Subject: kick-off, 100 W AC servo motor with holding brake and encoder

Builders of small handling and assembly machines need a compact servo motor for vertical axes that must not drop when the power fails. Plan for 20,000 a year.

**Output.** 0.318 N m continuously at 3000 rpm, 0.955 N m in short peaks, 5000 rpm at most. Our existing 200 V amplifier drives it with 0.91 A rated and 2.8 A peak. The amplifier expects 13-bit incremental position (8192 counts a turn) as serial data, and supplies 5 V for it.

**Holding.** With the power off, the brake holds the rated torque with at most 1° of play each way. It is released by 90 V DC, which may be 10% low.

**Machine interface, fixed.** A 40 mm square mounting face with a 30 h7 pilot, 2.5 mm high. Two M4 cap screws on a 46 mm circle, on one diagonal, put in from the motor's side. A plain 8 h6 shaft, 25 mm from the face. Belts and couplings put 78 N across the shaft, 20 mm from the face, and 54 N along it, either way.

**Room.** Motors stand side by side at 45 mm pitch. The body ends within 150 mm of the face. On the lead side, nothing but the flexible leads rises more than 35 mm from the axis. Mass without leads: 0.8 kg at most.

**Leads.** One for power and brake, one for the encoder. Both leave toward the machine and withstand a 30 N pull.

**Surroundings.** 40 °C air, bolted to a metal machine plate, class B insulation, IP55 except at the shaft's opening. A failed encoder must be replaceable without opening the rest of the motor.

We make drive components, with our own foundry, press, moulding, machining, winding and electronics lines, and regular suppliers for forgings, profiles, sheet work, springs, powder parts, rubber, coatings and catalogue components.

## Design

**Three machines in a 40 mm section**

1. **Order along the shaft.** From front to rear: motor, brake, rear bearing, encoder. A brake behind the rear bearing would share a room with the encoder and shed lining dust on it. An encoder further forward could not be replaced without opening the motor. The lengths are 10 (flange), 51.5 (frame), 4.5 (centre bracket), 36 (brake housing) and 33 mm (cover): 135 mm.

2. **Body section.** A full square would block the M4 screws. A plain 40 mm circle has no metal for tie screws on a 45 mm circle. So the body is a 40 mm circle with two opposite square corners: tie screws run in the corners, and mounting screws stand beside the round quarters. The M4 heads still reach 0.5 mm inside the circle, so the frame gets two 7.3 mm flutes, which leave 0.85 mm to its bore.

3. **Holding it together.** Two M3 × 90 screws clamp flange, frame, bracket and brake housing. At 0.6 N m each gives 0.6 / (0.2 × 0.003) = 1 kN. The side load puts 20 N on the rear bearing, 92 mm behind the first seam: 1.8 N m. The screws resist about 2 kN × 19 mm = 38 N m.

**Torque from 0.91 A**

4. **Poles and teeth.** Eight magnet poles face nine teeth. That gives 72 small cogging steps a turn; six poles on nine teeth would give 18 coarser ones. The price is a one-sided magnetic pull, which the bearings carry.

5. **Active part.** 72 laminations of 0.5 mm make a 36 mm stack with a 19 mm bore. The rotor is 14 + 2 × 2.2 = 18.4 mm across, so it runs 0.3 mm clear. Each tooth carries 92 turns of 0.25 mm wire, for an estimated 0.40 N m/A cold. At 5000 rpm this generates 0.40 × 524 / √3 = 121 V between lines, below the 200 V supply.

6. **Heat.** Copper loss is 3 × 0.91² × 8.8 Ω = 22 W cold, and about 30 W near 120 °C. Epoxy fills the slots and carries heat to the aluminium frame, and the flange passes it to the machine.

**A shaft that may be pushed and pulled**

7. **Bearings.** A 608 in front and a 698 behind stand 97.3 mm apart. The front one carries 78 × 122 / 97.3 = 98 N. It floats on a 30 N wave washer, so heat can lengthen the shaft. The rear one is fixed between a housing shoulder and a circlip, and bonded, because the code disc must not move. Its inner ring is clamped between a shaft step and the disc hub's shim, so a pull doesn't rest on the press fit.

8. **Shaft.** C45, 8 mm at the output. Its weakest section in bending is the 7.6 mm grinding relief: at most 1.93 N m / 43 mm³ = 45 MPa.

**Holding with no power**

9. **Brake type.** Springs apply it and a coil releases it. A permanent-magnet brake releases only within a band of coil current, which suits a varying supply badly. Six springs of 12.6 N press a lining between armature and fixed plate: 2 × 0.3 × 75.6 N × 12.1 mm = 0.55 N m. One rubbing face would give 0.27 N m, too little.

10. **Gap.** The coil's pull falls quickly with distance, so the armature moves only 0.12 mm. Ground standoffs set this. They stand in counterbores measured from the magnet's poles, and also take the armature's torque.

11. **Play.** The lining slides on a square hub with 0.04 mm a side: 0.04 / 4.5 mm = 0.5°. The armature adds 0.075 / 15 mm = 0.3°. A flat on the shaft drives the hub, and adhesive removes its play.

**Reading 0.044° beside a brake coil**

12. **Sensor.** A magnet and chip at the shaft's end would be shorter, but the brake's stray field reaches them along the steel shaft. An optical disc is immune. Its 2048 lines give 8192 counts, and a controller sends them over RS-485; neither it nor its line driver is in the model yet. The disc is centred to 0.01 mm before its glue cures, since 0.01 / 11 mm is already more than a count.

13. **Setting.** A shim sets the 0.3 mm reading gap. The hub is turned and tightened through the board's 9 mm bore with the encoder live. A film dot then closes the bore.

**Keeping water out of four seams and two lead entries**

14. **Seams.** Each spigot carries a 1 mm O-ring, squeezed about 20%. The tie screws lie outside these rings, so their holes need no seal.

15. **Leads.** Power enters by a window in the frame, where a rubber bush protects the brake wires. Its holder bridges two housing seams, so sealant covers both, and the earth joint stands above them on a pad. Each lead passes a rubber grommet with a crimp ring behind it; the ring is wider than the holder's mouth and takes the pull. Slack in the earth core makes it the last to be loaded. Inside the cover, 60 mm of loose signal wire lets the cover come away far enough to unplug it.

**Making 20,000 a year**

- Flange, bracket, brake housing: die-cast A380, with draft and 0.4 mm stock on faces to be turned.
- Frame: 6063-T6 extrusion, since its section is constant; sawn, bored, window and flutes milled.
- Laminations: M400-50A, stamped and bonded. The PA6 V0 insulator is moulded onto the stack.
- Cover and lead holders: moulded PBT-GF30 V0. Encoder base: PPS-GF40. Brake bobbin: PA6-GF30.
- Shaft: turned and ground. Rotor core (11SMnPb30) and disc hub (6061-T6): turned.
- Magnet body: soft iron powder, sintered, poles ground. Brake hub: sintered.
- Armature and plate: stamped DC01, ground flat, nickel-plated. Standoffs and tie screws: cold-headed. Springs: coiled.
- Lining: hot-pressed phenolic, faced, square broached. Grommets and bush: pressed NBR.
- Circuit boards: FR4. Terminal pins: cut from brass wire and tinned.
- Bought: bearings, magnets, wire, code disc, detector, lamp, O-rings, circlips, wave washer, standard screws, plugs, resin and sealant.

**Assembly**

1. Bond the stack, mould on the insulator, set pins, wind the coils, solder on the connection board.
2. Fix the stator in the frame, solder on the power cores, and pot.
3. Press the core on the shaft, glue and band the magnets, press on the front bearing.
4. Put O-ring, washer and rotor in the flange, then the frame over them.
5. Build the brake, screw it to its bracket, slide both on, and lead the brake's wires out through the window.
6. Release the brake by those wires; bond the hub and fit its circlip.
7. Fit the brake housing with its bearing; tighten the tie screws.
8. Fit base, lamp, shim, disc and board; phase the disc to the poles.
9. Plug in and close the cover. Join earth and brake wires, seal, and fit the power holder and labels.

For encoder service, two cover screws open the rear; a new encoder must be phased again.

**Check against the brief**

- 0.318 N m at 0.91 A: to be tested. The estimate with hot magnets is 0.323 N m, a thin margin; if it falls short, the stack must be longer.
- 0.955 N m at 2.8 A: to be tested; estimate 0.985 N m.
- 5000 rpm: 121 V of the 200 V at no load; the winding's drop under load is still to be calculated, then tested.
- 8192 counts, serial, 5 V: met in resolution and supply; the controller and line driver must still be chosen and placed on the board, then the exchange with the amplifier tested.
- Holding: met, 0.55 N m at friction 0.3, and the rated torque down to 0.18.
- Play: 0.8° each way at nominal sizes. That leaves about 0.015 mm a side for tolerance and wear of the hub's square, so it is to be tested, once limits are set for the squares of hub and lining.
- Release at 81 V, hot: to be tested. The estimate is 97 N at a 0.15 mm gap, against 75 N of springs.
- Machine interface: met, 40 mm square, pilot 30 h7 × 2.5 mm, M4 holes on 46 mm, shaft 8 h6 × 25 mm.
- 78 N and 54 N: strength met. Tripled for the relief's sharp corners, 45 MPa becomes 135 MPa, against about 250 MPa for C45 in alternating bending. Rear bearing life under lasting thrust is to be tested, as it alone carries up to 54 + 30 = 84 N.
- 45 mm pitch: met, 40.2 mm over the label.
- 150 mm length: met, 135 mm. 35 mm height: met, 30.8 mm.
- 0.8 kg: met by estimate, 0.69 kg; to be weighed.
- Two leads, both leaving toward the machine: met.
- 30 N lead pull, IP55, and class B at 40 °C: to be tested. The PA6 insulator needs a heat-stabilised grade.
- Encoder replaceable: met, all its parts come out at the rear once the cover is off.
- 20,000 a year: not shown. The processes are chosen for it, but cycle times and line capacity must be worked out; not costed.

The brake is for holding, since wear soon widens so small a gap. This stays open: a power failure in motion makes it stop the axis, and how many stops widen the gap from 0.12 to 0.15 mm must be worked out before release.

I accept these trade-offs. The power lead is potted in, so a damaged one costs the wound frame. The front bearing's sliding fit adds to the error between shaft and pilot, which must be measured.

design.py (build123d, millimetres) builds the pieces and their assembly, and ends with product, the parts list, where each made piece names the folder of its shop programs. Its other words: bodies: what moves as one, the first standing still; joins: how the copies of a body hold; joints: a tree, each at 0 in the pose drawn; after: joints that move first; stops: copies that meet at the end of a range; springs: their two ends; cables: drawn only; order: each copy with the way it comes from, and how far; show: about six seconds of the product at work; stands: false if it is held, hung or bolted down; mounted: what a wall, door or bench holds; part_of: the larger machine; in_place: wound, tied or threaded where it sits; yearly: how many are made in a year; spec: the ratings, loads, sizes and flows of such a product; drives: what moves each axis; tools: tool points with their payload; tolerances: datums, sizes and fits that matter, by piece. Part 1 of 3:

FILE: design.py
"""AC servo motor, 100 W, 40 mm flange, with a holding brake and a 13-bit optical encoder."""

import math
from functools import cache

from build123d import *


# Pieces are built about the motor's axis, z, with the shaft's end toward +z and the leads toward +y.
# A size named ..._AT is a depth behind the mounting face. Half sections are (radius, depth[, fillet]).

# ---------------------------------------------------------------- housing
SIDE = 40  # the section is a circle with two opposite square corners, which carry the tie screws
CORNER = 3
PLATE, PLATE_CORNER = 5, 2
FRAME_AT, BRACKET_AT, HOUSING_AT, COVER_AT, BODY = 10, 61.5, 66, 102, 135
PILOT_D, PILOT_HIGH = 30, 2.5  # 30 h7, the standard pilot of a 40 mm servo flange
MOUNT_PCD, MOUNT_HOLE, MOUNT_ROOM = 46, 4.3, 7.6  # two M4 screws
FLUTE_D, FLUTE_LONG = 7.3, 6.5  # in the frame, so that their ISO 4762 heads pass
MOUNT_ANGLES, TIE_ANGLES = (135, 315), (45, 225)
TIE_PCD, TIE_LENGTH, TIE_SHANK, TIE_THREAD, TIE_SINK, TIE_SINK_D = 45, 90, 2.7, 10, 3.5, 6  # tightened to 0.6 N m, about 1 kN each
WIDE_BORE, NARROW_BORE = 37, 36  # spigot seats
SPIGOT, COVER_SPIGOT, SPIGOT_PLAY, COVER_PLAY = 3, 4.5, 0.03, 0.3
CORD, GROOVE_FROM, GROOVE_WIDE, GROOVE_DEEP, COVER_GROOVE = 1, 0.7, 1.4, 0.8, 0.75  # O-rings, squeezed 20%; the cover's bore has draft
LEAD_IN, EDGE_BREAK = 0.3, 0.3
STOCK = 0.4  # on the castings' machined faces
DRAFT, LONG_DRAFT, CORE_DRAFT = 1, 0.5, 2
SHAFT_HOLE = 8.5
FLANGE_HUB_D, FLANGE_HUB_AT, FLANGE_FLOOR, FLANGE_ROOM_D = 26.4, 9, 3, 33.8
WINDOW_WIDE, WINDOW_FROM, WINDOW_AT, WINDOW_CORNER = 13.5, 53.5, 58.4, 1.6  # for the wires, in the frame
BRACKET_RIM_D, BRACKET_HOLE = 32, 13
EARTH_PAD, EARTH_PAD_Y = 6, SIDE / 2 + 1.2  # bare; it lifts the earth joint off the bracket's two seams, so that sealant closes them all along
HOUSING_FLOOR_AT, HOUSING_WALL, HOUSING_HUB_D, HOUSING_HUB_AT, HOUSING_ROOM_D = 99, 3, 24, 96.8, 31.8
HOUSING_HOLE, CORNER_POCKET, CORNER_POCKET_AT = 15, 5.4, 88
COVER_SIDE, COVER_WALL, COVER_EDGE, COVER_DRAFT = 39.4, 1.7, 0.8, 0.75
COVER_RECESS, COVER_RECESS_FROM, COVER_SCREW = 2.5, 19, 35  # the corners end short, for the screws' heads
COVER_WINDOW, COVER_WINDOW_FROM, COVER_WINDOW_AT = 12.4, 124.6, 131.2
PITCH = {2: 0.4, 2.5: 0.45, 3: 0.5}
CLEARANCE = {2: 2.2, 2.5: 2.9, 3: 3.4}

# ---------------------------------------------------------------- stator: nine teeth, 92 turns each, in star; 0.40 N m/A cold, 8.8 ohms a phase
# With the magnets at 100 C, 0.91 A gives 0.338 N m and 2.8 A gives 1.0 N m, of which iron loss and bearings take 0.015.
TEETH, SHEETS, SHEET = 9, 72, 0.5
STACK_AT, STACK = 14.5, SHEETS * SHEET
STATOR_D, STATOR_BORE = WIDE_BORE - 0.05, 19  # bonded in the frame
TOOTH, TOOTH_TIP, TOOTH_NECK, TOOTH_ROOT, SLOT_MOUTH, SLOT_CORNER, SLOT_BACK = 3, 10, 10.5, 15.9, 1.6, 0.45, 3
SKIN_END, SKIN_CORNER, SKIN_SETBACK = 0.6, 0.3, 0.1  # the insulator lines each slot up to the shoes' tips, on which the mould's cores shut
SKIN = SKIN_END + STACK / 2 * math.tan(math.radians(LONG_DRAFT))  # at the stack's middle, by the cores' draft
GATE_SINK, GATE_WIDE, GATE_STUB = 0.3, 4, 0.7  # a flat keeps a moulding's gate mark off its neighbour
INSULATOR_D, INSULATOR_BORE, INSULATOR, FENCE, FENCE_HIGH, FENCE_WIDE = 35.4, 19.2, 0.8, 0.9, 3.3, 3.8
SADDLE, SADDLE_WIDE, SADDLE_EDGE = 1.2, 3.7, 0.7  # on each tooth's ends, for the wire to bend round
POST_LONG, POST_WIDE, REST_WIDE, REST_HIGH = 2, 6.4, 1.4, 4.5  # carry the pins and the board
PIN_D, PIN_HOLE, PIN_LENGTH, PIN_DEEP, PIN_R, PIN_APART = 1, 1.2, 5.5, 2.4, 16.3, 4.2
COIL_FROM, COIL_TO, COIL_GAP = 11, TOOTH_ROOT - SKIN - 0.05, 0.45  # the wire, 0.281 at most with its enamel, fills 68%, and leaves a lane for a 0.8 mm needle
COIL_WINDOW = (TOOTH + 2 * SKIN, STACK + 2 * SADDLE)
BOARD = 1
STAR_D, STAR_BORE, STAR_AT = INSULATOR_D, 19.4, STACK_AT + STACK + REST_HIGH  # the connection board
PHASE_PADS, PHASE_EXITS = {"U": (-5.2, 9.9), "V": (3, 10.8), "W": (7.1, 8.7)}, (-5.2, 1.8, 4.7)  # each core runs between two pins to its x in the window
POTTING_AT, POTTING_END, POTTING_NOSE = 9.7, 57.8, 33.1  # 0.6 or more of resin lies over the end turns, the pins and their lands
WIRE_GROOVE, WIRE_GROOVE_AT = 2.4, STAR_AT + BOARD + 0.3  # in the resin, for the brake's wires, 1.9 from the nearest pin
PHASE_WIRE, BRAKE_WIRE, SIGNAL_WIRE, COIL_WIRE = 1.3, 1, 0.8, 0.3

# ---------------------------------------------------------------- rotor: eight poles
SHAFT_D, SHAFT_OUT = 8, 25  # 8 h6, plain
FRONT_BEARING, REAR_BEARING = (8, 12.5, 22, 7), (8, 11.5, 19, 6)  # 608 and 698: bore, inner ring, outside, width
FRONT_BEARING_AT, REAR_BEARING_AT = 1.2, 99  # the front one floats on a wave washer
REAR_BEARING_END, REAR_SEAT = REAR_BEARING_AT + REAR_BEARING[3], REAR_BEARING[2] + 0.02  # bonded, so that a pull on the shaft can't move the code disc
CORE_D, CORE_BORE, CORE_PRESS, KNURL = 14, 10, 0.01, 12  # the seat centres the core; a straight knurl drives it, and is drawn plain
POLES, MAGNET, MAGNET_ARC, BAND = 8, 2.1, 43, 0.1  # the band runs 0.3 clear of the teeth
SHOULDER_D, MIDDLE_D, HUB_SEAT_D, HUB_FLAT, TAIL_D, TAIL_AT = 9.7, 11, 10, 4.5, 6, 112
BEARING_FIT = 0.004  # both bearings' seats are ground so much over their drawn size, the middle of k5
RELIEF_WIDE, RELIEF_DEEP, CENTRE_HOLE = 1, 0.2, 2.5  # for grinding
WAVE_OD, WAVE_ID, WAVE_T = 21.6, 17.8, 0.3  # 2.06 high when free, 30 N as fitted
CLIP_T, CLIP_LUG, CLIP_B, CLIP_HOLE, CLIP_GROOVE, CLIP_SLOT, CLIP_GAP = 1, 4.1, 2.2, 2, 20, 1.1, 5  # DIN 472 19 x 1

# ---------------------------------------------------------------- brake: 6 springs x 12.6 N, two faces at 12.1 mm, friction 0.3: 0.55 N m
# It holds the rated 0.318 N m down to friction 0.18, with 0.8 degrees of play each way.
# Hot, 10% under voltage and at the widest gap, 0.15, the coil pulls with about 97 N against the springs' 75 N.
BRAKE_D, BRAKE_BORE, BRAKE_LONG, BRAKE_NOSE = 35.4, 11.6, 22, SPIGOT + 0.3
POCKET_IN, POCKET_OUT, POCKET_DEEP = 18.4, 25.6, 18  # for the coil
BOBBIN_WALL, BOBBIN_LONG, BOBBIN_PLAY, BOBBIN_CORNER = 0.8, 17.6, 0.1, 0.4
BRAKE_GAP, ARMATURE, ARMATURE_BORE, LINING = 0.12, 2.9, 12, 3.4  # armature and standoffs are ground, and the lining is faced, to 0.01
FIXED_PLATE, FIXED_PLATE_D, FIXED_PLATE_BORE = 1.4, 35.2, 19  # its screws are tightened to 0.2 N m, and start while the springs are still free
STANDOFF_D, STANDOFF_SEAT, STANDOFF_R, STANDOFF_PLAY = 3.2, 0.8, 15, 0.15  # each stands in a counterbore
STANDOFF = STANDOFF_SEAT + BRAKE_GAP + ARMATURE + LINING
BRAKE_ANGLES = (30, 150, 270)
SPRING_ANGLES = tuple(a + side * 30 for a in BRAKE_ANGLES for side in (-1, 1))
SPRING_D, SPRING_WIRE, SPRING_COILS, SPRING_FREE, SPRING_R, SPRING_HOLE, SPRING_DEEP = 3, 0.5, 9, 11.9, 15.25, 3.3, 9  # gauged to 5% of their fitted force
FIXING_R, BRAKE_WIRE_HOLE, SLEEVE_D, SLEEVE_BORE = (POCKET_IN + POCKET_OUT) / 4, 3.4, 3.1, 2.5  # the coil's ends are soldered to its leads inside the sleeve, and potted
HUB_SQUARE, HUB_CORNER, HUB_LONG, HUB_PLAY, HUB_BOND = 13, 2, 4, 0.08, 0.06  # the shaft's flat drives the hub
HUB_LEAD, HUB_LAND, HUB_CLEAR = 0.4, 0.15, 0.88  # lead-in; the hub stands so far behind the applied armature, more than tolerances and wear take
HUB_CLIP_T, HUB_CLIP_LUG, HUB_CLIP_B, HUB_CLIP_HOLE, HUB_CLIP_WIDE, HUB_CLIP_GROOVE, HUB_CLIP_SLOT, HUB_CLIP_GAP = 1, 3.3, 1.8, 1.5, 3, 9.6, 1.1, 2.4  # DIN 471 10 x 1
LINING_D, LINING_BORE, LINING_RELIEF = 26.3, 22, 0.2  # only the rim rubs
ARMATURE_AT = HOUSING_AT + BRAKE_LONG + BRAKE_GAP
LINING_AT = ARMATURE_AT + ARMATURE
FIXED_PLATE_AT = LINING_AT + LINING
HUB_AT = LINING_AT + HUB_CLEAR
HUB_CLIP_AT = HUB_AT + HUB_LONG
SPRING_FITTED = SPRING_DEEP + BRAKE_GAP

# ---------------------------------------------------------------- encoder: 2048 lines, 8192 counts a turn
BASE_AT, BASE_D, BASE_WALL, BASE_HIGH, BASE_PILOT, BASE_PLAY = COVER_AT + COVER_SPIGOT, 34.8, 1.3, 10, 1, 0.06
BASE_ROOM_D, BASE_LUG, BASE_RIB, BASE_SCREW_R, BASE_ANGLES = 27, 4.8, 1.25, 14.7, (20, 160, 270)  # uneven, so that it fits one way
PEG_HOLE, PEG_PLAY, PEG_SLOT, PEG_HIGH, PEG_BOSS, PEG_R, PEG_ANGLES = 1.5, 0.05, 1.9, 3.2, 2.4, 15.5, (50, 130)  # in a hole and a slot of the board, they place the detector to 0.1
TRACK_R, DISC_D, DISC_BORE, DISC = 11, 26, 10, 1  # the disc and track radius of the iC-PT26 detectors, which carry their own reticle
DISC_PLAY = 0.1  # room to centre the disc's track on the hub's bore, to 0.01, before its glue is cured
READ_GAP, SHIM, SHIM_D = 0.3, 0.5, 12  # from disc to detector, set to 0.05 by choosing the shim in steps of 0.1
DISC_HUB_AT, DISC_HUB_D, DISC_SEAT_D, DISC_SEAT, DISC_HUB_END = REAR_BEARING_END + SHIM, 10, 13, 1.5, 116.2
DISC_SCREW_AT, DISC_SCREW_ROOM, KEY_SLOT, KEY_DEEP = 114.1, 6.5, 2, 0.8  # counterbore to DIN 974; a tubular key in the slot turns and holds the hub, and the screw's key passes through it
LAMP_AT, LAMP_D, LAMP_RIM, LAMP_HIGH, LAMP_LEAD, LAMP_PITCH, LAMP_PADS_R = 109.8, 4.7, 5.4, 2.7, 0.45, 2.54, 15.1  # TO-46
JACK_HOLE, JACK_LONG, JACK_RIM, JACK_FLANGE = 1.3, 3, 1.7, 0.4  # receptacles in the board, into which the lamp's leads plug
DETECTOR, DETECTOR_HIGH = 5, 0.9
ENCODER_BOARD_AT, ENCODER_BOARD_D, ENCODER_BOARD_BORE = BASE_AT + BASE_HIGH, BASE_D, 9  # the keys reach the hub through its bore
DUST_SEAL_D, DUST_SEAL = 12, 0.1  # closes that bore afterwards
DISC_AT = ENCODER_BOARD_AT - DETECTOR_HIGH - READ_GAP - DISC
SOCKET_Y, SOCKET, PLUG, PLUG_IN = 8, (9.5, 4, 4.3), (7.5, 5, 2.8), 3  # JST GH, five ways

# ---------------------------------------------------------------- leads and labels; heights are from the axis
HOLDER_WALL, HOLDER_DRAFT, HOLDER_CORNER, HOLDER_FOOT = 1.3, 2, 2, 17
POWER_HOLDER_AT, POWER_HOLDER_WIDE = 46.2, 18.4
POWER_HOLDER_TOP = [(0, 30.3), (14.8, 30.3), (15.2, 28.5), (20.5, 28.5), (21, 25.5), (27.6, 25.5)]  # hood, screw bench, tail
HOLDER_SCREW_AT, HOLDER_SCREW_X, HOLDER_SCREW, HOLDER_BOSS, SPOT_D, SPOT_Y = (BRACKET_AT + HOUSING_AT) / 2, 6.3, 14, 4.6, 3, 18.3
ENCODER_HOLDER_AT, ENCODER_HOLDER_WIDE = 113.5, 14.8
ENCODER_HOLDER_TOP = [(0, 30.8), (7.8, 29.5), (12.5, 29.5), (19.4, 25.8)]
TONGUE, TONGUE_LONG, TONGUES_APART = 1, 4, COVER_WINDOW - 2.4
SHOULDER_FACET = [(7, 29.5, -7.8), (1.8, 30.8, 0), (7, 26, 0)]  # the wedge narrows over its lead
POWER_LEAD, POWER_LEAD_Y, ENCODER_LEAD, ENCODER_LEAD_Y = 7, 24.3, 6, 23.7
GROMMET_WALL, GROMMET_NOSE, GROMMET_COLLAR, GROMMET_EAR = 1.2, 2, 1.5, 1
GROMMET_GRIP = 0.5  # its bore is so much under the lead: 17% of its wall
RING_WALL, RING_LONG, RING_BITE, RING_EAR, SHEATH_PAST = 0.5, 1.5, 0.6, 2.2, 2  # crimped on the sheath, behind the grommet's collar
BUSH_WALL, BUSH_LIP, BUSH_HIGH = 0.9, 0.7, 0.9  # lines the frame's window
BEAD = 1.1  # sealant round the holders' feet
LABEL, LABEL_WRAP = 0.2, 47  # stock labels, flat off the roll: each is stuck on the flat side, and smoothed so many degrees up the round quarter
NAMEPLATE_AT, NAMEPLATE, NAMEPLATE_CORNER = 25.3, (33, 20), 1.5
APPROVAL_AT, APPROVAL, APPROVAL_CORNER = 111.8, (30, 15), 0.5
APPROVAL_SIDE = COVER_SIDE - 2 * (APPROVAL_AT - COVER_AT) * math.tan(math.radians(LONG_DRAFT))
POWER_PLUG, ENCODER_PLUG = (27, 20, 14), (37, 19, 12)
TAG_HOLE, TAG_RING, TAG_T, TAG_BEND, TAG_TAIL, TAG_WIDE, TAG_EYE, TAG_ANGLE = 2.7, 4.8, 0.3, 3.5, 6.5, 2.5, 1.2, 45  # earth tag
LOCK_D, LOCK_T = 5.5, 0.4  # DIN 6798 A 2.7
TAG_Y = EARTH_PAD_Y + LOCK_T
SPLICE_D, SPLICE_LONG, SPLICE_X, SPLICE_Y, SPLICE_AT = 2.6, 6.5, 3.25, 22.8, 65.6  # in the holder's tail, they join the brake's wires to the lead's cores
BED, BED_AT = 1.9, BRACKET_AT - 1.5  # sealant over the seams and the earth joint
SOCKET_HEADS = {2: (3.8, 1.5), 2.5: (4.5, 2), 3: (5.5, 2.5)}  # ISO 4762: head, key
PAN_HEADS = {2: (4, 1.6), 2.5: (5, 2.1), 3: (5.6, 2.4)}  # ISO 7045: head, height

UP, DOWN = (Align.CENTER, Align.CENTER, Align.MIN), (Align.CENTER, Align.CENTER, Align.MAX)
HALF_PITCH = 180 / TEETH
TOOTH_ANGLES = [90 - HALF_PITCH + k * 360 / TEETH for k in range(TEETH)]  # a slot lies under the middle of the frame's window, and no pins


def tan(degrees):
    return math.tan(math.radians(degrees))


def polar(radius, angle):
    return radius * math.cos(math.radians(angle)), radius * math.sin(math.radians(angle))


def turned(point, angle):
    (c, s), (x, y) = polar(1, angle), point
    return x * c - y * s, x * s + y * c


def around(radius, angles):
    return [polar(radius, a) for a in angles]


def outline(points, plane=Plane.XY):
    """A polygon through (x, y[, corner radius])."""
    with BuildSketch() as flat:
        Polygon(*[p[:2] for p in points], align=None)
        for p in points:
            if len(p) > 2:
                fillet(flat.vertices().sort_by_distance((p[0], p[1], 0))[0], p[2])
    return plane * flat.sketch


def half_section(points):
    return outline([(p[0], -p[1], *p[2:]) for p in points], Plane.XZ)


def spun(points):
    with BuildPart() as solid:
        revolve(half_section(points), Axis.Z)
    return solid.part


def ring_section(outside, bore, long, edge=0):
    r, R = bore / 2, outside / 2
    if not edge:
        return [(r, 0), (R, 0), (R, long), (r, long)]
    return [(r, edge), (r + edge, 0), (R - edge, 0), (R, edge), (R, long - edge), (R - edge, long), (r + edge, long), (r, long - edge)]


def housing_section(side, depth=0):
    with BuildSketch() as flat:
        Circle(side / 2)
        with PolarLocations(0, 2):
            Rectangle(side / 2, side / 2, align=(Align.MIN, Align.MIN))
        fillet([v for v in flat.vertices() if abs(v.X * v.Y) > side], CORNER)
    return Plane.XY.offset(-depth) * flat.sketch


def spigot(bore, root, way, long=SPIGOT, play=SPIGOT_PLAY, deep=GROOVE_DEEP):
    """From its root to its tip, with the O-ring's groove."""
    r, floor = (bore - play) / 2, bore / 2 - deep
    steps = [(r, 0), (r, GROOVE_FROM), (floor, GROOVE_FROM), (floor, GROOVE_FROM + GROOVE_WIDE), (r, GROOVE_FROM + GROOVE_WIDE), (r, long - LEAD_IN), (r - LEAD_IN, long)]
    return [(radius, root + way * d) for radius, d in steps]


def tap_drill(d):
    return d - PITCH[d]


def drilled_depth(d, deep):
    return deep + 2.5 * PITCH[d]


def tapped_hole(d, deep):
    r, drilled = tap_drill(d) / 2, drilled_depth(d, deep)
    return spun([(0, 0), (d / 2, 0), (d / 2, deep), (r, deep), (r, drilled), (0, drilled + r / tan(70))])


def cast_boss(d, root, high):
    """A pilot or spigot as cast, with its stock, draft and root radius."""
    way, r = math.copysign(1, high), d / 2 + STOCK
    foot, tip = root + way * STOCK, root + high + way * STOCK
    return spun([(0, root), (r + 0.8, root), (r + 0.8, foot), (r + abs(high) * tan(CORE_DRAFT), foot, 0.6), (r, tip), (0, tip)])


def corner_pocket(deep, draft):
    """Cores out a square corner round its screw."""
    r = CORNER_POCKET / 2
    return spun([(0, -1), (r + tan(draft), -1), (r - deep * tan(draft), deep, 0.4), (0, deep)])


# ================================================================ housing
FLANGE_OUTSIDE = spigot(WIDE_BORE, FRAME_AT, 1)
FLANGE_BORE = [(FRONT_BEARING[2] / 2 + LEAD_IN, FLANGE_HUB_AT), (FRONT_BEARING[2] / 2, FLANGE_HUB_AT - LEAD_IN), (FRONT_BEARING[2] / 2, 0), (SHAFT_HOLE / 2, 0), (SHAFT_HOLE / 2, -PILOT_HIGH)]
FLANGE_PILOT = [(PILOT_D / 2 - LEAD_IN, -PILOT_HIGH), (PILOT_D / 2, LEAD_IN - PILOT_HIGH), (PILOT_D / 2, 0)]


@cache
def flange_casting():
    end, lean = FRAME_AT + SPIGOT + STOCK, tan(CORE_DRAFT)
    hub, room, bore, top = FLANGE_HUB_D / 2, FLANGE_ROOM_D / 2, FRONT_BEARING[2] / 2 - STOCK, FLANGE_HUB_AT + STOCK
    with BuildPart() as casting:
        with BuildSketch(Plane.XY.offset(-PLATE)):
            RectangleRounded(SIDE, SIDE, PLATE_CORNER)
        extrude(amount=PLATE + STOCK, taper=DRAFT)
        extrude(housing_section(SIDE - 0.1, PLATE), amount=PLATE - FRAME_AT - STOCK, taper=DRAFT)
        add(cast_boss(PILOT_D, 0, -PILOT_HIGH))
        add(cast_boss(WIDE_BORE, FRAME_AT, SPIGOT))
        revolve(half_section([(0, STOCK), (bore - (top - STOCK) * lean, STOCK, 0.8), (bore, top), (hub, top), (hub + (top - FLANGE_FLOOR) * lean, FLANGE_FLOOR, 0.8),
                              (room - (end - FLANGE_FLOOR) * lean, FLANGE_FLOOR, 0.8), (room, end), (0, end)]), Axis.Z, mode=Mode.SUBTRACT)
        with Locations(*[(x, y, -PLATE) for x, y in around(MOUNT_PCD / 2, MOUNT_ANGLES)]):  # room for the mounting screws' heads
            Cone(MOUNT_ROOM / 2 + 6 * lean, MOUNT_ROOM / 2, 6, align=DOWN, mode=Mode.SUBTRACT)
        with Locations(*around(TIE_PCD / 2, TIE_ANGLES)):  # cored leads for the tie screws
            add(spun([(0, -STOCK), (TIE_SINK_D / 2 - 0.2, -STOCK), (TIE_SINK_D / 2 - 0.4, TIE_SINK - STOCK), (1.5, TIE_SINK - STOCK), (1.35, PLATE), (1.55, FRAME_AT + STOCK), (0, FRAME_AT + STOCK)]), mode=Mode.SUBTRACT)
    return casting.part


def make_front_flange():
    end = FRAME_AT + SPIGOT
    with BuildPart() as flange:
        add(flange_casting())
        revolve(half_section([(SIDE, FRAME_AT), *FLANGE_OUTSIDE, (FLANGE_HUB_D / 2 + 1, end), (FLANGE_HUB_D / 2 + 1, FLANGE_HUB_AT), *FLANGE_BORE, *FLANGE_PILOT,
                              (SIDE, 0), (SIDE, -PLATE), (0, -PLATE), (0, end + 1), (SIDE, end + 1)]), Axis.Z, mode=Mode.SUBTRACT)
        with Locations(*around(MOUNT_PCD / 2, MOUNT_ANGLES)):
            Hole(MOUNT_HOLE / 2)
        with Locations(*around(TIE_PCD / 2, TIE_ANGLES)):
            CounterBoreHole(CLEARANCE[3] / 2, TIE_SINK_D / 2, TIE_SINK)
        mounting_face = flange.faces().filter_by(Plane.XY).sort_by_distance((0, (PILOT_D + SIDE) / 4, 0))[0]
        chamfer([e for e in mounting_face.edges() if (e @ 0).length > PILOT_D / 2 + 1], EDGE_BREAK)
    return flange.part


FRAME = BRACKET_AT - FRAME_AT
STACK_SEAT = STACK_AT + STACK - FRAME_AT
FRAME_BORE = [(WIDE_BORE / 2 + LEAD_IN, 0), (WIDE_BORE / 2, 0.5), (WIDE_BORE / 2, STACK_SEAT), (NARROW_BORE / 2, STACK_SEAT), (NARROW_BORE / 2, FRAME - 0.5), (NARROW_BORE / 2 + LEAD_IN, FRAME)]


def frame_window(grown=0):
    with BuildPart() as window:
        with BuildSketch(Plane.XZ):
            with Locations((0, FRAME_AT - (WINDOW_FROM + WINDOW_AT) / 2)):
                RectangleRounded(WINDOW_WIDE + 2 * grown, WINDOW_AT - WINDOW_FROM + 2 * grown, WINDOW_CORNER + grown)
        extrude(amount=-SIDE / 2 - BUSH_HIGH)
    return window.part


def make_frame():
    with BuildPart() as frame:
        extrude(housing_section(SIDE), amount=-FRAME)
        revolve(half_section([(0, 0), *FRAME_BORE, (0, FRAME)]), Axis.Z, mode=Mode.SUBTRACT)
        with Locations(*around(TIE_PCD / 2, TIE_ANGLES)):
            Hole(CLEARANCE[3] / 2)
        with Locations(*around(MOUNT_PCD / 2, MOUNT_ANGLES)):
            Hole(FLUTE_D / 2, FLUTE_LONG)
        add(frame_window(), mode=Mode.SUBTRACT)
    return frame.part


BRACKET = HOUSING_AT - BRACKET_AT
BRACKET_FRONT, BRACKET_REAR = spigot(NARROW_BORE, 0, -1), spigot(WIDE_BORE, BRACKET, 1)
BRACKET_SEAT = [(BRACKET_RIM_D / 2 + LEAD_IN, BRACKET + SPIGOT), (BRACKET_RIM_D / 2, BRACKET + SPIGOT - LEAD_IN), (BRACKET_RIM_D / 2, BRACKET), (BRACKET_HOLE / 2, BRACKET)]
HOLDER_THREAD, EARTH_THREAD = 4.8, 5.5


@cache
def bracket_casting():
    rim, lean, end = BRACKET_RIM_D / 2, SPIGOT * tan(CORE_DRAFT + 1), BRACKET + SPIGOT + STOCK
    with BuildPart() as casting:
        extrude(housing_section(SIDE, -STOCK), amount=-BRACKET - 2 * STOCK, taper=DRAFT)
        with BuildSketch(Plane.XY.offset(STOCK)):
            with Locations((0, EARTH_PAD_Y + STOCK)):
                Rectangle(EARTH_PAD, PLATE, align=(Align.CENTER, Align.MAX))
        extrude(amount=-BRACKET - 2 * STOCK, taper=DRAFT)
        add(cast_boss(NARROW_BORE, 0, -SPIGOT))
        add(cast_boss(WIDE_BORE, BRACKET, SPIGOT))
        revolve(half_section([(0, -SPIGOT - STOCK), (rim, -SPIGOT - STOCK), (rim - lean, 0, 0.8), (0, 0)]), Axis.Z, mode=Mode.SUBTRACT)
        revolve(half_section([(0, end), (rim - STOCK, end), (rim - STOCK - lean, BRACKET + STOCK, 0.8), (0, BRACKET + STOCK)]), Axis.Z, mode=Mode.SUBTRACT)
        for d, places in ((BRAKE_WIRE_HOLE, [(0, FIXING_R)]), (3, around(TIE_PCD / 2, TIE_ANGLES))):  # the brake wires' way, and leads for the tie screws
            with Locations(*[(x, y, STOCK) for x, y in places]):
                Cone(d / 2 + 0.1, d / 2 - 0.1, BRACKET + 2 * STOCK, align=DOWN, mode=Mode.SUBTRACT)
    return casting.part


def make_centre_bracket():
    top = Location((0, 0, BRACKET_AT - HOLDER_SCREW_AT), (-90, 0, 0))
    with BuildPart() as bracket:
        add(bracket_casting())
        revolve(half_section([(SIDE, 0), *BRACKET_FRONT, (BRACKET_HOLE / 2, -SPIGOT), *BRACKET_SEAT[::-1], *BRACKET_REAR[::-1], (SIDE, BRACKET),
                              (SIDE, 2 * BRACKET), (0, 2 * BRACKET), (0, -BRACKET), (SIDE, -BRACKET)]), Axis.Z, mode=Mode.SUBTRACT)
        with Locations(*around(TIE_PCD / 2, TIE_ANGLES)):
            Hole(CLEARANCE[3] / 2)
        with Locations(*around(FIXING_R, BRAKE_ANGLES)):
            Hole(CLEARANCE[2.5] / 2)
        with Locations(*[top * Pos(side * HOLDER_SCREW_X, 0, SPOT_Y) for side in (-1, 1)]):
            Cylinder(SPOT_D / 2, PLATE, align=UP, mode=Mode.SUBTRACT)
            add(tapped_hole(2, HOLDER_THREAD), mode=Mode.SUBTRACT)
        with Locations(top * Pos(0, 0, EARTH_PAD_Y)):
            Cylinder(EARTH_PAD, PLATE, align=UP, mode=Mode.SUBTRACT)
            add(tapped_hole(2.5, EARTH_THREAD), mode=Mode.SUBTRACT)
    return bracket.part


HOUSING = COVER_AT - HOUSING_AT
HOUSING_END, HOUSING_FLOOR, HOUSING_HUB = BASE_AT - HOUSING_AT, HOUSING_FLOOR_AT - HOUSING_AT, HOUSING_HUB_AT - HOUSING_AT
CLIP_SEAT, BEARING_SEAT = REAR_BEARING_AT - HOUSING_AT, REAR_BEARING_END - HOUSING_AT
HOUSING_OUTSIDE = spigot(NARROW_BORE, HOUSING, 1, COVER_SPIGOT, COVER_PLAY, COVER_GROOVE)
HOUSING_BORE = [(WIDE_BORE / 2 + LEAD_IN, 0), (WIDE_BORE / 2, 0.5), (WIDE_BORE / 2, SPIGOT + 0.5), (NARROW_BORE / 2, SPIGOT + 1), (NARROW_BORE / 2, HOUSING_HUB - 0.8), (NARROW_BORE / 2 - 0.8, HOUSING_HUB)]
HOUSING_SEAT = [(REAR_SEAT / 2 + LEAD_IN, HOUSING_HUB), (REAR_SEAT / 2, HOUSING_HUB + LEAD_IN), (REAR_SEAT / 2, BEARING_SEAT), (HOUSING_HOLE / 2, BEARING_SEAT), (HOUSING_HOLE / 2, HOUSING_END)]


@cache
def housing_room():
    """What the die's core forms."""
    bore, hub, room, seat, lean = NARROW_BORE / 2 - 0.25, HOUSING_HUB_D / 2, HOUSING_ROOM_D / 2, REAR_BEARING[2] / 2 - STOCK, tan(CORE_DRAFT)
    floor, top = HOUSING_END - HOUSING_WALL, HOUSING_HUB - STOCK
    return spun([(0, -STOCK), (WIDE_BORE / 2 - 0.25, -STOCK), (WIDE_BORE / 2 - STOCK, SPIGOT), (bore, SPIGOT + 0.7), (bore - HOUSING_FLOOR * tan(DRAFT), HOUSING_FLOOR, 0.8),
                 (room, HOUSING_FLOOR), (room - (floor - HOUSING_FLOOR) * lean, floor, 0.4), (hub + (floor - top) * lean, floor, 0.5), (hub, top), (seat, top),
                 (seat - (BEARING_SEAT - top) * lean, BEARING_SEAT - STOCK, 0.8), (0, BEARING_SEAT - STOCK)])


@cache
def housing_casting():
    with BuildPart() as casting:
        extrude(housing_section(SIDE, -STOCK), amount=-HOUSING - 2 * STOCK, taper=LONG_DRAFT)
        add(cast_boss(NARROW_BORE, HOUSING, COVER_SPIGOT))
        add(housing_room(), mode=Mode.SUBTRACT)
        with Locations(*around(TIE_PCD / 2, TIE_ANGLES)):
            add(corner_pocket(CORNER_POCKET_AT - HOUSING_AT, CORE_DRAFT), mode=Mode.SUBTRACT)
    return casting.part


def make_brake_housing():
    with BuildPart() as housing:
        add(housing_casting())
        revolve(half_section([(SIDE, 0), *HOUSING_BORE, *HOUSING_SEAT, *HOUSING_OUTSIDE[::-1], (SIDE, HOUSING),
                              (SIDE, HOUSING_END + 1), (0, HOUSING_END + 1), (0, -1), (SIDE, -1)]), Axis.Z, mode=Mode.SUBTRACT)
        with Locations((0, 0, -CLIP_SEAT)):
            Cylinder(CLIP_GROOVE / 2, CLIP_SLOT, align=UP, mode=Mode.SUBTRACT)
        with Locations(*around(TIE_PCD / 2, TIE_ANGLES)):  # M3, for the tie screw from the front and the cover's screw from behind
            Hole(3 / 2)
        with Locations(*[(x, y, -HOUSING_END) for x, y in around(BASE_SCREW_R, BASE_ANGLES)]):
            Cylinder(2 / 2, HOUSING_WALL + 1, align=UP, mode=Mode.SUBTRACT)
    return housing.part


COVER = BODY - COVER_AT


@cache
def cover_outside():
    with BuildPart() as outside:
        extrude(housing_section(COVER_SIDE), amount=-COVER, taper=LONG_DRAFT)
        fillet(outside.faces().sort_by(Axis.Z)[0].edges(), COVER_EDGE)
        with PolarLocations(COVER_RECESS_FROM, 2, start_angle=TIE_ANGLES[0]):
            with Locations((0, 0, COVER_RECESS - COVER)):
                add(extrude(outline([(0, 0), (SIDE / 2, 0), (SIDE / 2, -PLATE), (-PLATE * tan(3), -PLATE)], Plane.XZ), amount=SIDE / 2, both=True, mode=Mode.PRIVATE), mode=Mode.SUBTRACT)
    return outside.part


@cache
def cover_room():
    bore, deep, lean = NARROW_BORE / 2, COVER - COVER_WALL, tan(COVER_DRAFT)
    return spun([(0, 0), (bore + LEAD_IN, 0), (bore + (COVER_SPIGOT - 0.5) * lean, 0.5), (bore - (deep - COVER_SPIGOT) * lean, deep, 1), (0, deep)])


def cover_window():
    with BuildPart() as window:
        with BuildSketch(Plane.XZ.offset(-SIDE)):
            with Locations((0, COVER_AT - (COVER_WINDOW_FROM + COVER_WINDOW_AT) / 2)):
                RectangleRounded(COVER_WINDOW + SIDE * tan(DRAFT), COVER_WINDOW_AT - COVER_WINDOW_FROM + SIDE * tan(DRAFT), 1)
        extrude(amount=SIDE - 15, taper=DRAFT)
    return window.part


def make_encoder_cover():
    with BuildPart() as cover:
        add(cover_outside())
        add(cover_room(), mode=Mode.SUBTRACT)
        with Locations(*around(TIE_PCD / 2, TIE_ANGLES)):
            add(corner_pocket(COVER - 2 * COVER_RECESS, DRAFT), mode=Mode.SUBTRACT)
            Hole(CLEARANCE[3] / 2)
        add(cover_window(), mode=Mode.SUBTRACT)
    return cover.part


TIE_HEAD = [(0, -3), (SOCKET_HEADS[3][0] / 2 - 0.3, -3), (SOCKET_HEADS[3][0] / 2, -2.7), (SOCKET_HEADS[3][0] / 2, 0), (TIE_SHANK / 2 + 0.2, 0), (TIE_SHANK / 2, 0.2)]
TIE_SOCKET = 1.6


def make_tie_screw():
    start = TIE_LENGTH - TIE_THREAD
    with BuildPart() as screw:
        revolve(half_section([*TIE_HEAD, (TIE_SHANK / 2, start), (3 / 2, start), (3 / 2, TIE_LENGTH - 0.3), (1.2, TIE_LENGTH), (0, TIE_LENGTH)]), Axis.Z)
        with BuildSketch(Plane.XY.offset(3)):
            RegularPolygon(SOCKET_HEADS[3][1] / 2, 6, major_radius=False)
        extrude(amount=-TIE_SOCKET, mode=Mode.SUBTRACT)
    return screw.part


def make_o_ring(bore):
    with BuildPart() as ring:
        Torus((bore + CORD) / 2, CORD / 2)
    return ring.part


# ================================================================ stator
def slot_points():
    """The slot between two teeth, about +x."""
    half = [(STATOR_BORE / 2 - 1, -SLOT_MOUTH / 2), (TOOTH_TIP, -SLOT_MOUTH / 2), (*turned((TOOTH_NECK, TOOTH / 2), -HALF_PITCH), SLOT_CORNER), (*turned((TOOTH_ROOT, TOOTH / 2), -HALF_PITCH), SLOT_CORNER)]
    return [*half, (TOOTH_ROOT / polar(1, HALF_PITCH)[0], 0, SLOT_BACK), *[(p[0], -p[1], *p[2:]) for p in half[::-1]]]


def lamination_outline():
    with BuildSketch() as flat:
        Circle(STATOR_D / 2)
        Circle(STATOR_BORE / 2, mode=Mode.SUBTRACT)
        with PolarLocations(0, TEETH, start_angle=TOOTH_ANGLES[0] + HALF_PITCH):
            add(outline(slot_points()), mode=Mode.SUBTRACT)
    return flat.sketch


def make_stator_lamination():
    with BuildPart() as lamination:
        extrude(lamination_outline(), amount=SHEET)
    return lamination.part


SHOE_TIP = turned((TOOTH_TIP, -SLOT_MOUTH / 2), HALF_PITCH)  # of a tooth along +x
SHOE_ANGLE = math.degrees(math.atan2(SHOE_TIP[1] - TOOTH / 2, TOOTH_NECK - SHOE_TIP[0]))


def winding_room_points(skin):
    """What the insulator leaves of the slot about +x, where its skin is so thick."""
    side, root, thinner = TOOTH / 2 + skin, TOOTH_ROOT - skin, SKIN - skin
    tip = [a + b for a, b in zip(SHOE_TIP, polar(SKIN_SETBACK + thinner, -SHOE_ANGLE))]
    lip = [a + b for a, b in zip(tip, polar(skin, 90 - SHOE_ANGLE))]
    corners = [(*turned((radius, side), -HALF_PITCH), SKIN_CORNER + thinner) for radius in (TOOTH_NECK + skin * tan(SHOE_ANGLE / 2), root)]
    half = [(STATOR_BORE / 2 - 1, turned(tip, -HALF_PITCH)[1]), turned(tip, -HALF_PITCH), turned(lip, -HALF_PITCH), *corners]
    return [*half, (root / polar(1, HALF_PITCH)[0], 0, SLOT_BACK - skin), *[(p[0], -p[1], *p[2:]) for p in half[::-1]]]


@cache
def winding_room():
    """Two cores form it, one from each end, and meet at the stack's middle."""
    reach = STACK / 2 + SADDLE
    with BuildPart() as room:
        for z in (-reach, 0, reach):
            with BuildSketch(Plane.XY.offset(z)):
                add(outline(winding_room_points(SKIN - abs(z) * tan(LONG_DRAFT))))
        loft(ruled=True)
    return room.part


@cache
def stator_stack():
    with BuildPart() as stack:
        extrude(lamination_outline(), amount=STACK / 2, both=True)
    return stack.part


def fence(inner, long, wide, high):
    """A wall that stands on a tooth along +x."""
    with BuildPart() as wall:
        for z in (INSULATOR, high):
            lean = 2 * (z - INSULATOR) * tan(DRAFT)
            with BuildSketch(Plane.XY.offset(z)):
                with Locations((inner + long / 2, 0)):
                    RectangleRounded(long - lean, wide - lean, 0.3)
        loft(ruled=True)
    return wall.part


PIN_PLACES = [turned((PIN_R, side * PIN_APART / 2), a) for a in TOOTH_ANGLES for side in (-1, 1)]  # start and end of each coil
INNER_FENCE, OUTER_FENCE = COIL_FROM - 0.2 - FENCE, TOOTH_ROOT - SKIN_END + 0.05


@cache
def make_stator_insulator():
    """Moulded onto the stack, about its middle: a plate on each end with the coils' fences, joined by the skins that line the slots."""
    front, rear = Pos(0, 0, STACK / 2), Rot(180, 0, 0) * Pos(0, 0, STACK / 2)
    inner_fence = fence(INNER_FENCE, FENCE, FENCE_WIDE, FENCE_HIGH)
    with BuildPart() as insulator:
        with BuildSketch():
            Circle(INSULATOR_D / 2)
            Circle(INSULATOR_BORE / 2, mode=Mode.SUBTRACT)
            with Locations((0, INSULATOR_D / 2 - GATE_SINK)):
                Rectangle(INSULATOR_D, 1, align=(Align.CENTER, Align.MIN), mode=Mode.SUBTRACT)
        extrude(amount=STACK / 2 + INSULATOR, both=True)
        with BuildPart(mode=Mode.PRIVATE) as tooth:
            with BuildSketch(Plane.YZ.offset(INNER_FENCE + FENCE / 2)):
                RectangleRounded(SADDLE_WIDE, STACK + 2 * SADDLE, SADDLE_EDGE)
            extrude(amount=OUTER_FENCE - INNER_FENCE)
            with Locations(front):
                add([inner_fence, fence(OUTER_FENCE, FENCE, FENCE_WIDE, SADDLE + coil_build(COIL_TO))])
            with Locations(rear):
                add([inner_fence, fence(OUTER_FENCE, POST_LONG, POST_WIDE, FENCE_HIGH), fence(OUTER_FENCE + 0.25, POST_LONG - 0.5, REST_WIDE, REST_HIGH)])
        with PolarLocations(0, TEETH, start_angle=TOOTH_ANGLES[0]):
            add(tooth.part)
        add(stator_stack(), mode=Mode.SUBTRACT)
        with PolarLocations(0, TEETH, start_angle=TOOTH_ANGLES[0] + HALF_PITCH):
            add(winding_room(), mode=Mode.SUBTRACT)
        with Locations(*[(x, y, -STACK / 2 - FENCE_HIGH) for x, y in PIN_PLACES]):
            Cylinder(PIN_D / 2 + 0.025, PIN_DEEP, align=UP, mode=Mode.SUBTRACT)
    return insulator.part


def coil_build(radius):
    """How thick the winding lies on the tooth at that distance from the axis."""
    return radius * tan(HALF_PITCH) - COIL_GAP - TOOTH / 2 - SKIN


def make_stator_coil():
    wide, long = COIL_WINDOW
    with BuildPart() as coil:  # the turns are drawn as one solid
        for radius in (COIL_FROM, COIL_TO):
            with BuildSketch(Plane.YZ.offset(radius)):
                RectangleRounded(wide + 2 * coil_build(radius), long + 2 * coil_build(radius), SADDLE_EDGE + coil_build(radius))
        loft(ruled=True)
        with BuildSketch(Plane.YZ):
            RectangleRounded(wide, long, SADDLE_EDGE)
        extrude(amount=TOOTH_ROOT, mode=Mode.SUBTRACT)
        chamfer(coil.faces().sort_by(Axis.X)[-1].inner_wires()[0].edges(), SKIN_CORNER / 2)
    return coil.part


def make_terminal_pin():
    with BuildPart() as pin:
        Cylinder(PIN_D / 2, PIN_LENGTH, align=DOWN)
        chamfer(pin.edges().filter_by(GeomType.CIRCLE), 0.2)
    return pin.part


def make_connection_board():
    with BuildPart() as board:
        with BuildSketch():
            Circle(STAR_D / 2)
            Circle(STAR_BORE / 2, mode=Mode.SUBTRACT)
            with Locations(*PIN_PLACES, *PHASE_PADS.values()):
                Circle(PIN_HOLE / 2, mode=Mode.SUBTRACT)
        extrude(amount=BOARD)
    return board.part


PIN_AT = STACK_AT + STACK + FENCE_HIGH - PIN_DEEP
TAILS_AT, PHASE_WIRES_AT = STACK_AT + STACK + FENCE_HIGH + COIL_WIRE, STAR_AT + BOARD + PHASE_WIRE / 2 + 0.1
COIL_TAILS = [[turned((radius, side * PIN_APART / 2), a) for radius in (COIL_TO - 1, PIN_R - PIN_D / 2)] for a in TOOTH_ANGLES for side in (-1, 1)]
PHASE_RUNS = [[pad, (x, NARROW_BORE / 2 + 1)] for pad, x in zip(PHASE_PADS.values(), PHASE_EXITS)]


def make_stator_potting():
    """Cast in the frame under vacuum, round a mandrel: it fills the slots, and buries end turns, pins, board and the phase cores' joints."""
    bore, nose, collar, rear = STATOR_BORE / 2, POTTING_NOSE / 2, FRAME_AT + SPIGOT + 0.3, STACK_AT + STACK
    with BuildPart() as resin:
        revolve(half_section([(bore, POTTING_AT), (nose - LEAD_IN, POTTING_AT), (nose, POTTING_AT + LEAD_IN), (nose, collar), (WIDE_BORE / 2, collar), (WIDE_BORE / 2, STACK_AT), (bore, STACK_AT)]), Axis.Z)
        revolve(half_section([(bore, rear), (NARROW_BORE / 2, rear), (NARROW_BORE / 2, POTTING_END), (bore, POTTING_END)]), Axis.Z)
        with BuildSketch(Plane.XY.offset(-STACK_AT)):
            with PolarLocations(0, TEETH, start_angle=TOOTH_ANGLES[0] + HALF_PITCH):
                add(outline(slot_points()))
            Circle(bore, mode=Mode.SUBTRACT)
        extrude(amount=-STACK)
        with Locations((0, 0, -STACK_AT - STACK / 2)):
            add(make_stator_insulator(), mode=Mode.SUBTRACT)
            with PolarLocations(0, TEETH, start_angle=TOOTH_ANGLES[0]):
                add(make_stator_coil(), mode=Mode.SUBTRACT)
        with Locations((0, INSULATOR_D / 2 - GATE_SINK, -rear)):  # it sets round what is left of the insulator's gate
            Box(GATE_WIDE, GATE_STUB, INSULATOR, align=(Align.CENTER, Align.MIN, Align.MAX), mode=Mode.SUBTRACT)
        add(Pos(0, 0, -STAR_AT) * make_sleeve(STAR_D, STAR_BORE, BOARD), mode=Mode.SUBTRACT)
        with Locations(*[(x, y, -PIN_AT) for x, y in PIN_PLACES]):
            Cylinder(PIN_HOLE / 2, PIN_LENGTH, align=DOWN, mode=Mode.SUBTRACT)
        with BuildPart(mode=Mode.SUBTRACT):  # the coils' tails and the phase cores
            for d, depth, runs in ((COIL_WIRE, TAILS_AT, COIL_TAILS), (PHASE_WIRE, PHASE_WIRES_AT, PHASE_RUNS)):
                for start, end in runs:
                    with Locations(Plane((*start, -depth), z_dir=Vector(end) - Vector(start))):
                        Cylinder(d / 2, math.dist(start, end), align=UP)
        with Locations((0, 0, -WIRE_GROOVE_AT)):
            Box(WIRE_GROOVE, SIDE, PLATE, align=(Align.CENTER, Align.MIN, Align.MAX), mode=Mode.SUBTRACT)
    return max(resin.solids(), key=lambda solid: solid.volume)


# ================================================================ rotor
SHAFT_STEPS = [(SHAFT_D, FRONT_BEARING_AT + FRONT_BEARING[3]), (SHOULDER_D, STACK_AT), (CORE_BORE + CORE_PRESS, STACK_AT + STACK), (MIDDLE_D, HUB_AT),
               (HUB_SEAT_D - HUB_BOND, REAR_BEARING_AT), (REAR_BEARING[0], REAR_BEARING_END - 0.2), (TAIL_D - 0.01, TAIL_AT)]  # diameter, and where it ends
SHAFT_RELIEFS = [(SHAFT_STEPS[0][0], SHAFT_STEPS[0][1] - RELIEF_WIDE), (SHAFT_STEPS[2][0], SHAFT_STEPS[2][1] - RELIEF_WIDE), *[(d, start) for (_, start), (d, _) in zip(SHAFT_STEPS[3:6], SHAFT_STEPS[4:])]]
TAIL_THREAD, TAIL_CENTRE = 5.5, 3.6


def shaft_outside():
    points = [(SHAFT_D / 2 - 0.5, -SHAFT_OUT), (SHAFT_D / 2, 0.5 - SHAFT_OUT)]
    for (d, end), (following, _) in zip(SHAFT_STEPS, SHAFT_STEPS[1:]):
        edge = 0.1 if MIDDLE_D in (d, following) else min(LEAD_IN, abs(following - d) / 2)
        if following > d:
            points += [(d / 2, end), (following / 2 - edge, end), (following / 2, end + 1.5 * edge)]
        else:
            points += [(d / 2, end - 1.5 * edge), (d / 2 - edge, end), (following / 2, end)]
    points += [(SHAFT_STEPS[-1][0] / 2, TAIL_AT - LEAD_IN), (SHAFT_STEPS[-1][0] / 2 - LEAD_IN, TAIL_AT)]
    return [p for p, q in zip(points, points[1:] + [(0, 0)]) if math.dist(p, q) > 1e-6]


def make_shaft():
    with BuildPart() as shaft:
        revolve(half_section([(0, CENTRE_HOLE / 2 / tan(30) - SHAFT_OUT), (CENTRE_HOLE / 2, -SHAFT_OUT), *shaft_outside(), (TAIL_CENTRE / 2, TAIL_AT), (0, TAIL_AT - TAIL_CENTRE / 2 / tan(30))]), Axis.Z)
        for d, start in SHAFT_RELIEFS:
            with Locations((0, 0, -start)):
                add(spun(ring_section(d + 0.2, d - 2 * RELIEF_DEEP, RELIEF_WIDE)), mode=Mode.SUBTRACT)
        with Locations((0, 0, -HUB_CLIP_AT)):
            add(spun(ring_section(MIDDLE_D, HUB_CLIP_GROOVE, HUB_CLIP_SLOT)), mode=Mode.SUBTRACT)
        with Locations((0, HUB_FLAT, -HUB_AT)):  # drives the brake hub
            Box(MIDDLE_D, MIDDLE_D, REAR_BEARING_AT - HUB_AT, align=(Align.CENTER, Align.MIN, Align.MAX), mode=Mode.SUBTRACT)
        with Locations(Location((0, 0, -TAIL_AT), (180, 0, 0))):
            add(tapped_hole(3, TAIL_THREAD), mode=Mode.SUBTRACT)
    return shaft.part


def make_rotor_core():
    with BuildPart() as core:
        revolve(half_section(ring_section(CORE_D, CORE_BORE, STACK, LEAD_IN)), Axis.Z)
    return core.part


def make_rotor_magnet():
    with BuildPart() as magnet:
        revolve(half_section(ring_section(CORE_D + 2 * MAGNET, CORE_D + 0.04, STACK)), Axis.Z, MAGNET_ARC)
    return magnet.part


def make_sleeve(outside, bore, long, edge=0):
    with BuildPart() as sleeve:
        revolve(half_section(ring_section(outside, bore, long, edge)), Axis.Z)
    return sleeve.part


def make_standoff():
    return make_sleeve(STANDOFF_D, CLEARANCE[2], STANDOFF)


def make_brake_spring():
    with BuildPart() as spring:  # the coils are drawn as a tube
        Cylinder(SPRING_D / 2, SPRING_FITTED, align=UP)
        Hole(SPRING_D / 2 - SPRING_WIRE)
    return spring.part


def make_brake_coil():
    return make_sleeve(BOBBIN_D - 0.2, BOBBIN_CORE, BOBBIN_LONG - 2 * BOBBIN_WALL - 0.2, LEAD_IN)  # turns and outer tape as one solid


def raceway(bearing):
    _, inner, _, wide = bearing
    return [(inner / 2, -0.75 * wide), (inner / 2 - 0.5, -0.6 * wide), (inner / 2 - 0.5, -0.4 * wide), (inner / 2, -0.25 * wide)]


def make_inner_ring(bearing):
    bore, inner, _, wide = bearing
    with BuildPart() as ring:
        revolve(half_section([(bore / 2, 0), (bore / 2, -wide), (inner / 2, -wide), *raceway(bearing), (inner / 2, 0)]), Axis.Z)
    return ring.part


def make_outer_ring(bearing):
    _, inner, outside, wide = bearing
    r, R = inner / 2, outside / 2
    land = R - (R - r) * 0.4
    with BuildPart() as ring:  # balls, cage and shields are drawn as one with it
        revolve(half_section([(r, -0.3), (land, -0.3), (land, 0), (R, 0), (R, -wide), (land, -wide), (land, 0.3 - wide), (r, 0.3 - wide), *raceway(bearing)]), Axis.Z)
    return ring.part


def make_wave_washer():
    wave = (FRONT_BEARING_AT - WAVE_T) / 2
    rims = [Edge.make_spline([(*polar(d / 2, a), wave + polar(wave, 3 * a)[0]) for a in range(0, 360, 10)], periodic=True) for d in (WAVE_ID, WAVE_OD)]
    with BuildPart() as washer:
        extrude(Face.make_surface_from_curves(*rims), amount=WAVE_T, dir=(0, 0, 1))
    return washer.part

def make_circlip():
    outer = CLIP_GROOVE / 2
    reach, across = outer - CLIP_LUG + CLIP_HOLE, CLIP_GAP / 2 + CLIP_HOLE
    turn = math.asin(across / reach)
    with BuildPart() as ring:
        with BuildSketch() as flat:
            Circle(outer + CLIP_B)
            with Locations((0, -0.2 * CLIP_B)):
                Circle(outer - 0.8 * CLIP_B, mode=Mode.SUBTRACT)
            with Locations(Rot(0, 0, math.degrees(turn)) * Pos(-CLIP_GAP / 4, -outer)):
                Rectangle(2 * CLIP_HOLE + CLIP_GAP / 2, 2 * CLIP_LUG)
            mirror(about=Plane.YZ)
            Circle(outer, mode=Mode.INTERSECT)
            Rectangle(CLIP_GAP, 2 * outer, align=(Align.CENTER, Align.MAX), mode=Mode.SUBTRACT)
            fillet(flat.vertices(), 0.2 * CLIP_B)
            with Locations(*[(side * across, -reach * math.cos(turn)) for side in (-1, 1)]):
                Circle(CLIP_HOLE / 2, mode=Mode.SUBTRACT)
        extrude(amount=CLIP_T)
    return ring.part


def make_hub_circlip():
    inner, across = HUB_CLIP_GROOVE / 2, HUB_CLIP_GAP / 2 + HUB_CLIP_WIDE / 2
    reach = inner + HUB_CLIP_LUG
    with BuildPart() as ring:
        with BuildSketch() as flat:
            with Locations((0, 0.2 * HUB_CLIP_B)):
                Circle(inner + 0.8 * HUB_CLIP_B)
            with Locations(*[(side * across, -0.6 * inner) for side in (-1, 1)]):
                Rectangle(HUB_CLIP_WIDE, reach, align=(Align.CENTER, Align.MAX))
            Circle(reach, mode=Mode.INTERSECT)
            Circle(inner, mode=Mode.SUBTRACT)
            Rectangle(HUB_CLIP_GAP, reach + HUB_CLIP_LUG, align=(Align.CENTER, Align.MAX), mode=Mode.SUBTRACT)
            fillet(flat.vertices(), 0.15 * HUB_CLIP_B)
            with Locations(*[(side * across, -math.sqrt((reach - HUB_CLIP_HOLE) ** 2 - across**2)) for side in (-1, 1)]):
                Circle(HUB_CLIP_HOLE / 2, mode=Mode.SUBTRACT)
        extrude(amount=HUB_CLIP_T)
    return ring.part


# ================================================================ brake
STANDOFF_THREAD = 6


def magnet_body_section(long=BRAKE_LONG):
    nose, floor = BRACKET_RIM_D / 2 - 0.04, BRAKE_LONG - POCKET_DEEP
    return [(BRAKE_BORE / 2, 0), (nose - LEAD_IN - 0.2, 0), (nose - 0.2, LEAD_IN), (nose, LEAD_IN), (nose, BRAKE_NOSE), (BRAKE_D / 2, BRAKE_NOSE), (BRAKE_D / 2, long),
            (POCKET_OUT / 2, long), (POCKET_OUT / 2, floor), (POCKET_IN / 2, floor), (POCKET_IN / 2, long), (BRAKE_BORE / 2, long)]


def make_brake_magnet_body():
    face = Location((0, 0, -BRAKE_LONG), (0, 180, 0))
    with BuildPart() as body:
        revolve(half_section(magnet_body_section()), Axis.Z)
        with Locations((0, FIXING_R)):
            Hole(BRAKE_WIRE_HOLE / 2)
        with Locations(*around(FIXING_R, BRAKE_ANGLES)):
            Hole(2.5 / 2)  # M2.5, through into the coil's pocket
        with Locations(*[face * Pos(x, y, -STANDOFF_SEAT) for x, y in around(STANDOFF_R, BRAKE_ANGLES)]):
            Cylinder(SPRING_HOLE / 2, STANDOFF_SEAT, align=UP, mode=Mode.SUBTRACT)
            add(tapped_hole(2, STANDOFF_THREAD), mode=Mode.SUBTRACT)
        with Locations(*[face * Pos(p) for p in around(SPRING_R, SPRING_ANGLES)]):
            Cylinder(SPRING_HOLE / 2, SPRING_DEEP, align=DOWN, mode=Mode.SUBTRACT)
    return body.part


BOBBIN_BORE, BOBBIN_D = POCKET_IN + 2 * BOBBIN_PLAY, POCKET_OUT - 2 * BOBBIN_PLAY
BOBBIN_CORE = BOBBIN_BORE + 2 * BOBBIN_WALL + 0.1


def make_brake_bobbin():
    bore, core, rim, lean = BOBBIN_BORE / 2, BOBBIN_CORE / 2, BOBBIN_D / 2, 0.1
    with BuildPart() as bobbin:
        revolve(half_section([(bore + BOBBIN_LONG * tan(LONG_DRAFT), 0), (rim, 0), (rim, BOBBIN_WALL), (core, BOBBIN_WALL + lean, BOBBIN_CORNER), (core, BOBBIN_LONG - BOBBIN_WALL - lean, BOBBIN_CORNER),
                              (rim, BOBBIN_LONG - BOBBIN_WALL), (rim, BOBBIN_LONG), (bore, BOBBIN_LONG)]), Axis.Z)
        with Locations((0, core + 0.2, 0)):  # for the coil's leads
            Box(BRAKE_WIRE_HOLE, PLATE, 2 * BOBBIN_WALL, align=(Align.CENTER, Align.MIN, Align.MAX), mode=Mode.SUBTRACT)
        with Locations((rim - GATE_SINK, 0, -BOBBIN_LONG)):
            Box(PLATE, BOBBIN_D, BOBBIN_LONG, align=(Align.MIN, Align.CENTER, Align.MIN), mode=Mode.SUBTRACT)
    return bobbin.part


def make_brake_armature():
    with BuildPart() as armature:
        with BuildSketch() as flat:
            Circle(BRAKE_D / 2)
            with PolarLocations(STANDOFF_R + BRAKE_D / 4, 3, start_angle=BRAKE_ANGLES[0]):
                SlotCenterToCenter(BRAKE_D / 2, STANDOFF_D + STANDOFF_PLAY, mode=Mode.SUBTRACT)
            fillet([v for v in flat.vertices() if Vector(v).length > BRAKE_D / 2 - 0.01 and abs(v.Y) > 0.1], ARMATURE / 2)
            Circle(ARMATURE_BORE / 2, mode=Mode.SUBTRACT)
        extrude(amount=ARMATURE)
    return armature.part


def hub_square(grown=0):
    with BuildSketch() as square:
        RectangleRounded(HUB_SQUARE + grown, HUB_SQUARE + grown, HUB_CORNER + grown / 2)
    return square.sketch


def make_friction_disc():
    with BuildPart() as disc:
        Cone(LINING_D / 2 - LINING * tan(DRAFT), LINING_D / 2, LINING, align=UP)
        extrude(hub_square(HUB_PLAY), amount=LINING, mode=Mode.SUBTRACT)
        for z, align in ((0, UP), (LINING, DOWN)):
            with Locations((0, 0, z)):
                Cylinder(LINING_BORE / 2, LINING_RELIEF, align=align, mode=Mode.SUBTRACT)
        chamfer([e for e in disc.edges() if math.hypot(e.center().X, e.center().Y) < HUB_SQUARE * 0.7 and abs((e % 0.5).Z) < 0.5], LEAD_IN)
    return disc.part


def make_brake_plate():
    with BuildPart() as plate:
        with BuildSketch():
            Circle(FIXED_PLATE_D / 2)
            Circle(FIXED_PLATE_BORE / 2, mode=Mode.SUBTRACT)
            with Locations(*around(STANDOFF_R, BRAKE_ANGLES)):
                Circle(CLEARANCE[2] / 2, mode=Mode.SUBTRACT)
        extrude(amount=FIXED_PLATE)
    return plate.part


def hub_bore():
    with BuildSketch() as bore:
        Circle(HUB_SEAT_D / 2)
        with Locations((0, HUB_FLAT + HUB_BOND / 2)):
            Rectangle(HUB_SEAT_D, HUB_SEAT_D, align=(Align.CENTER, Align.MIN), mode=Mode.SUBTRACT)
    return bore.sketch


def make_brake_hub():
    with BuildPart() as hub:
        extrude(Plane.XY.offset(-HUB_LEAD) * hub_square(), amount=2 * HUB_LEAD - HUB_LONG)
        for z, way in ((-HUB_LEAD, 1), (HUB_LEAD - HUB_LONG, -1)):  # the lead-ins end in a land, for the press's punches
            extrude(Plane.XY.offset(z) * hub_square(-2 * HUB_LAND), amount=way * HUB_LEAD, taper=45)
        extrude(hub_bore(), amount=-HUB_LONG, mode=Mode.SUBTRACT)
    return hub.part
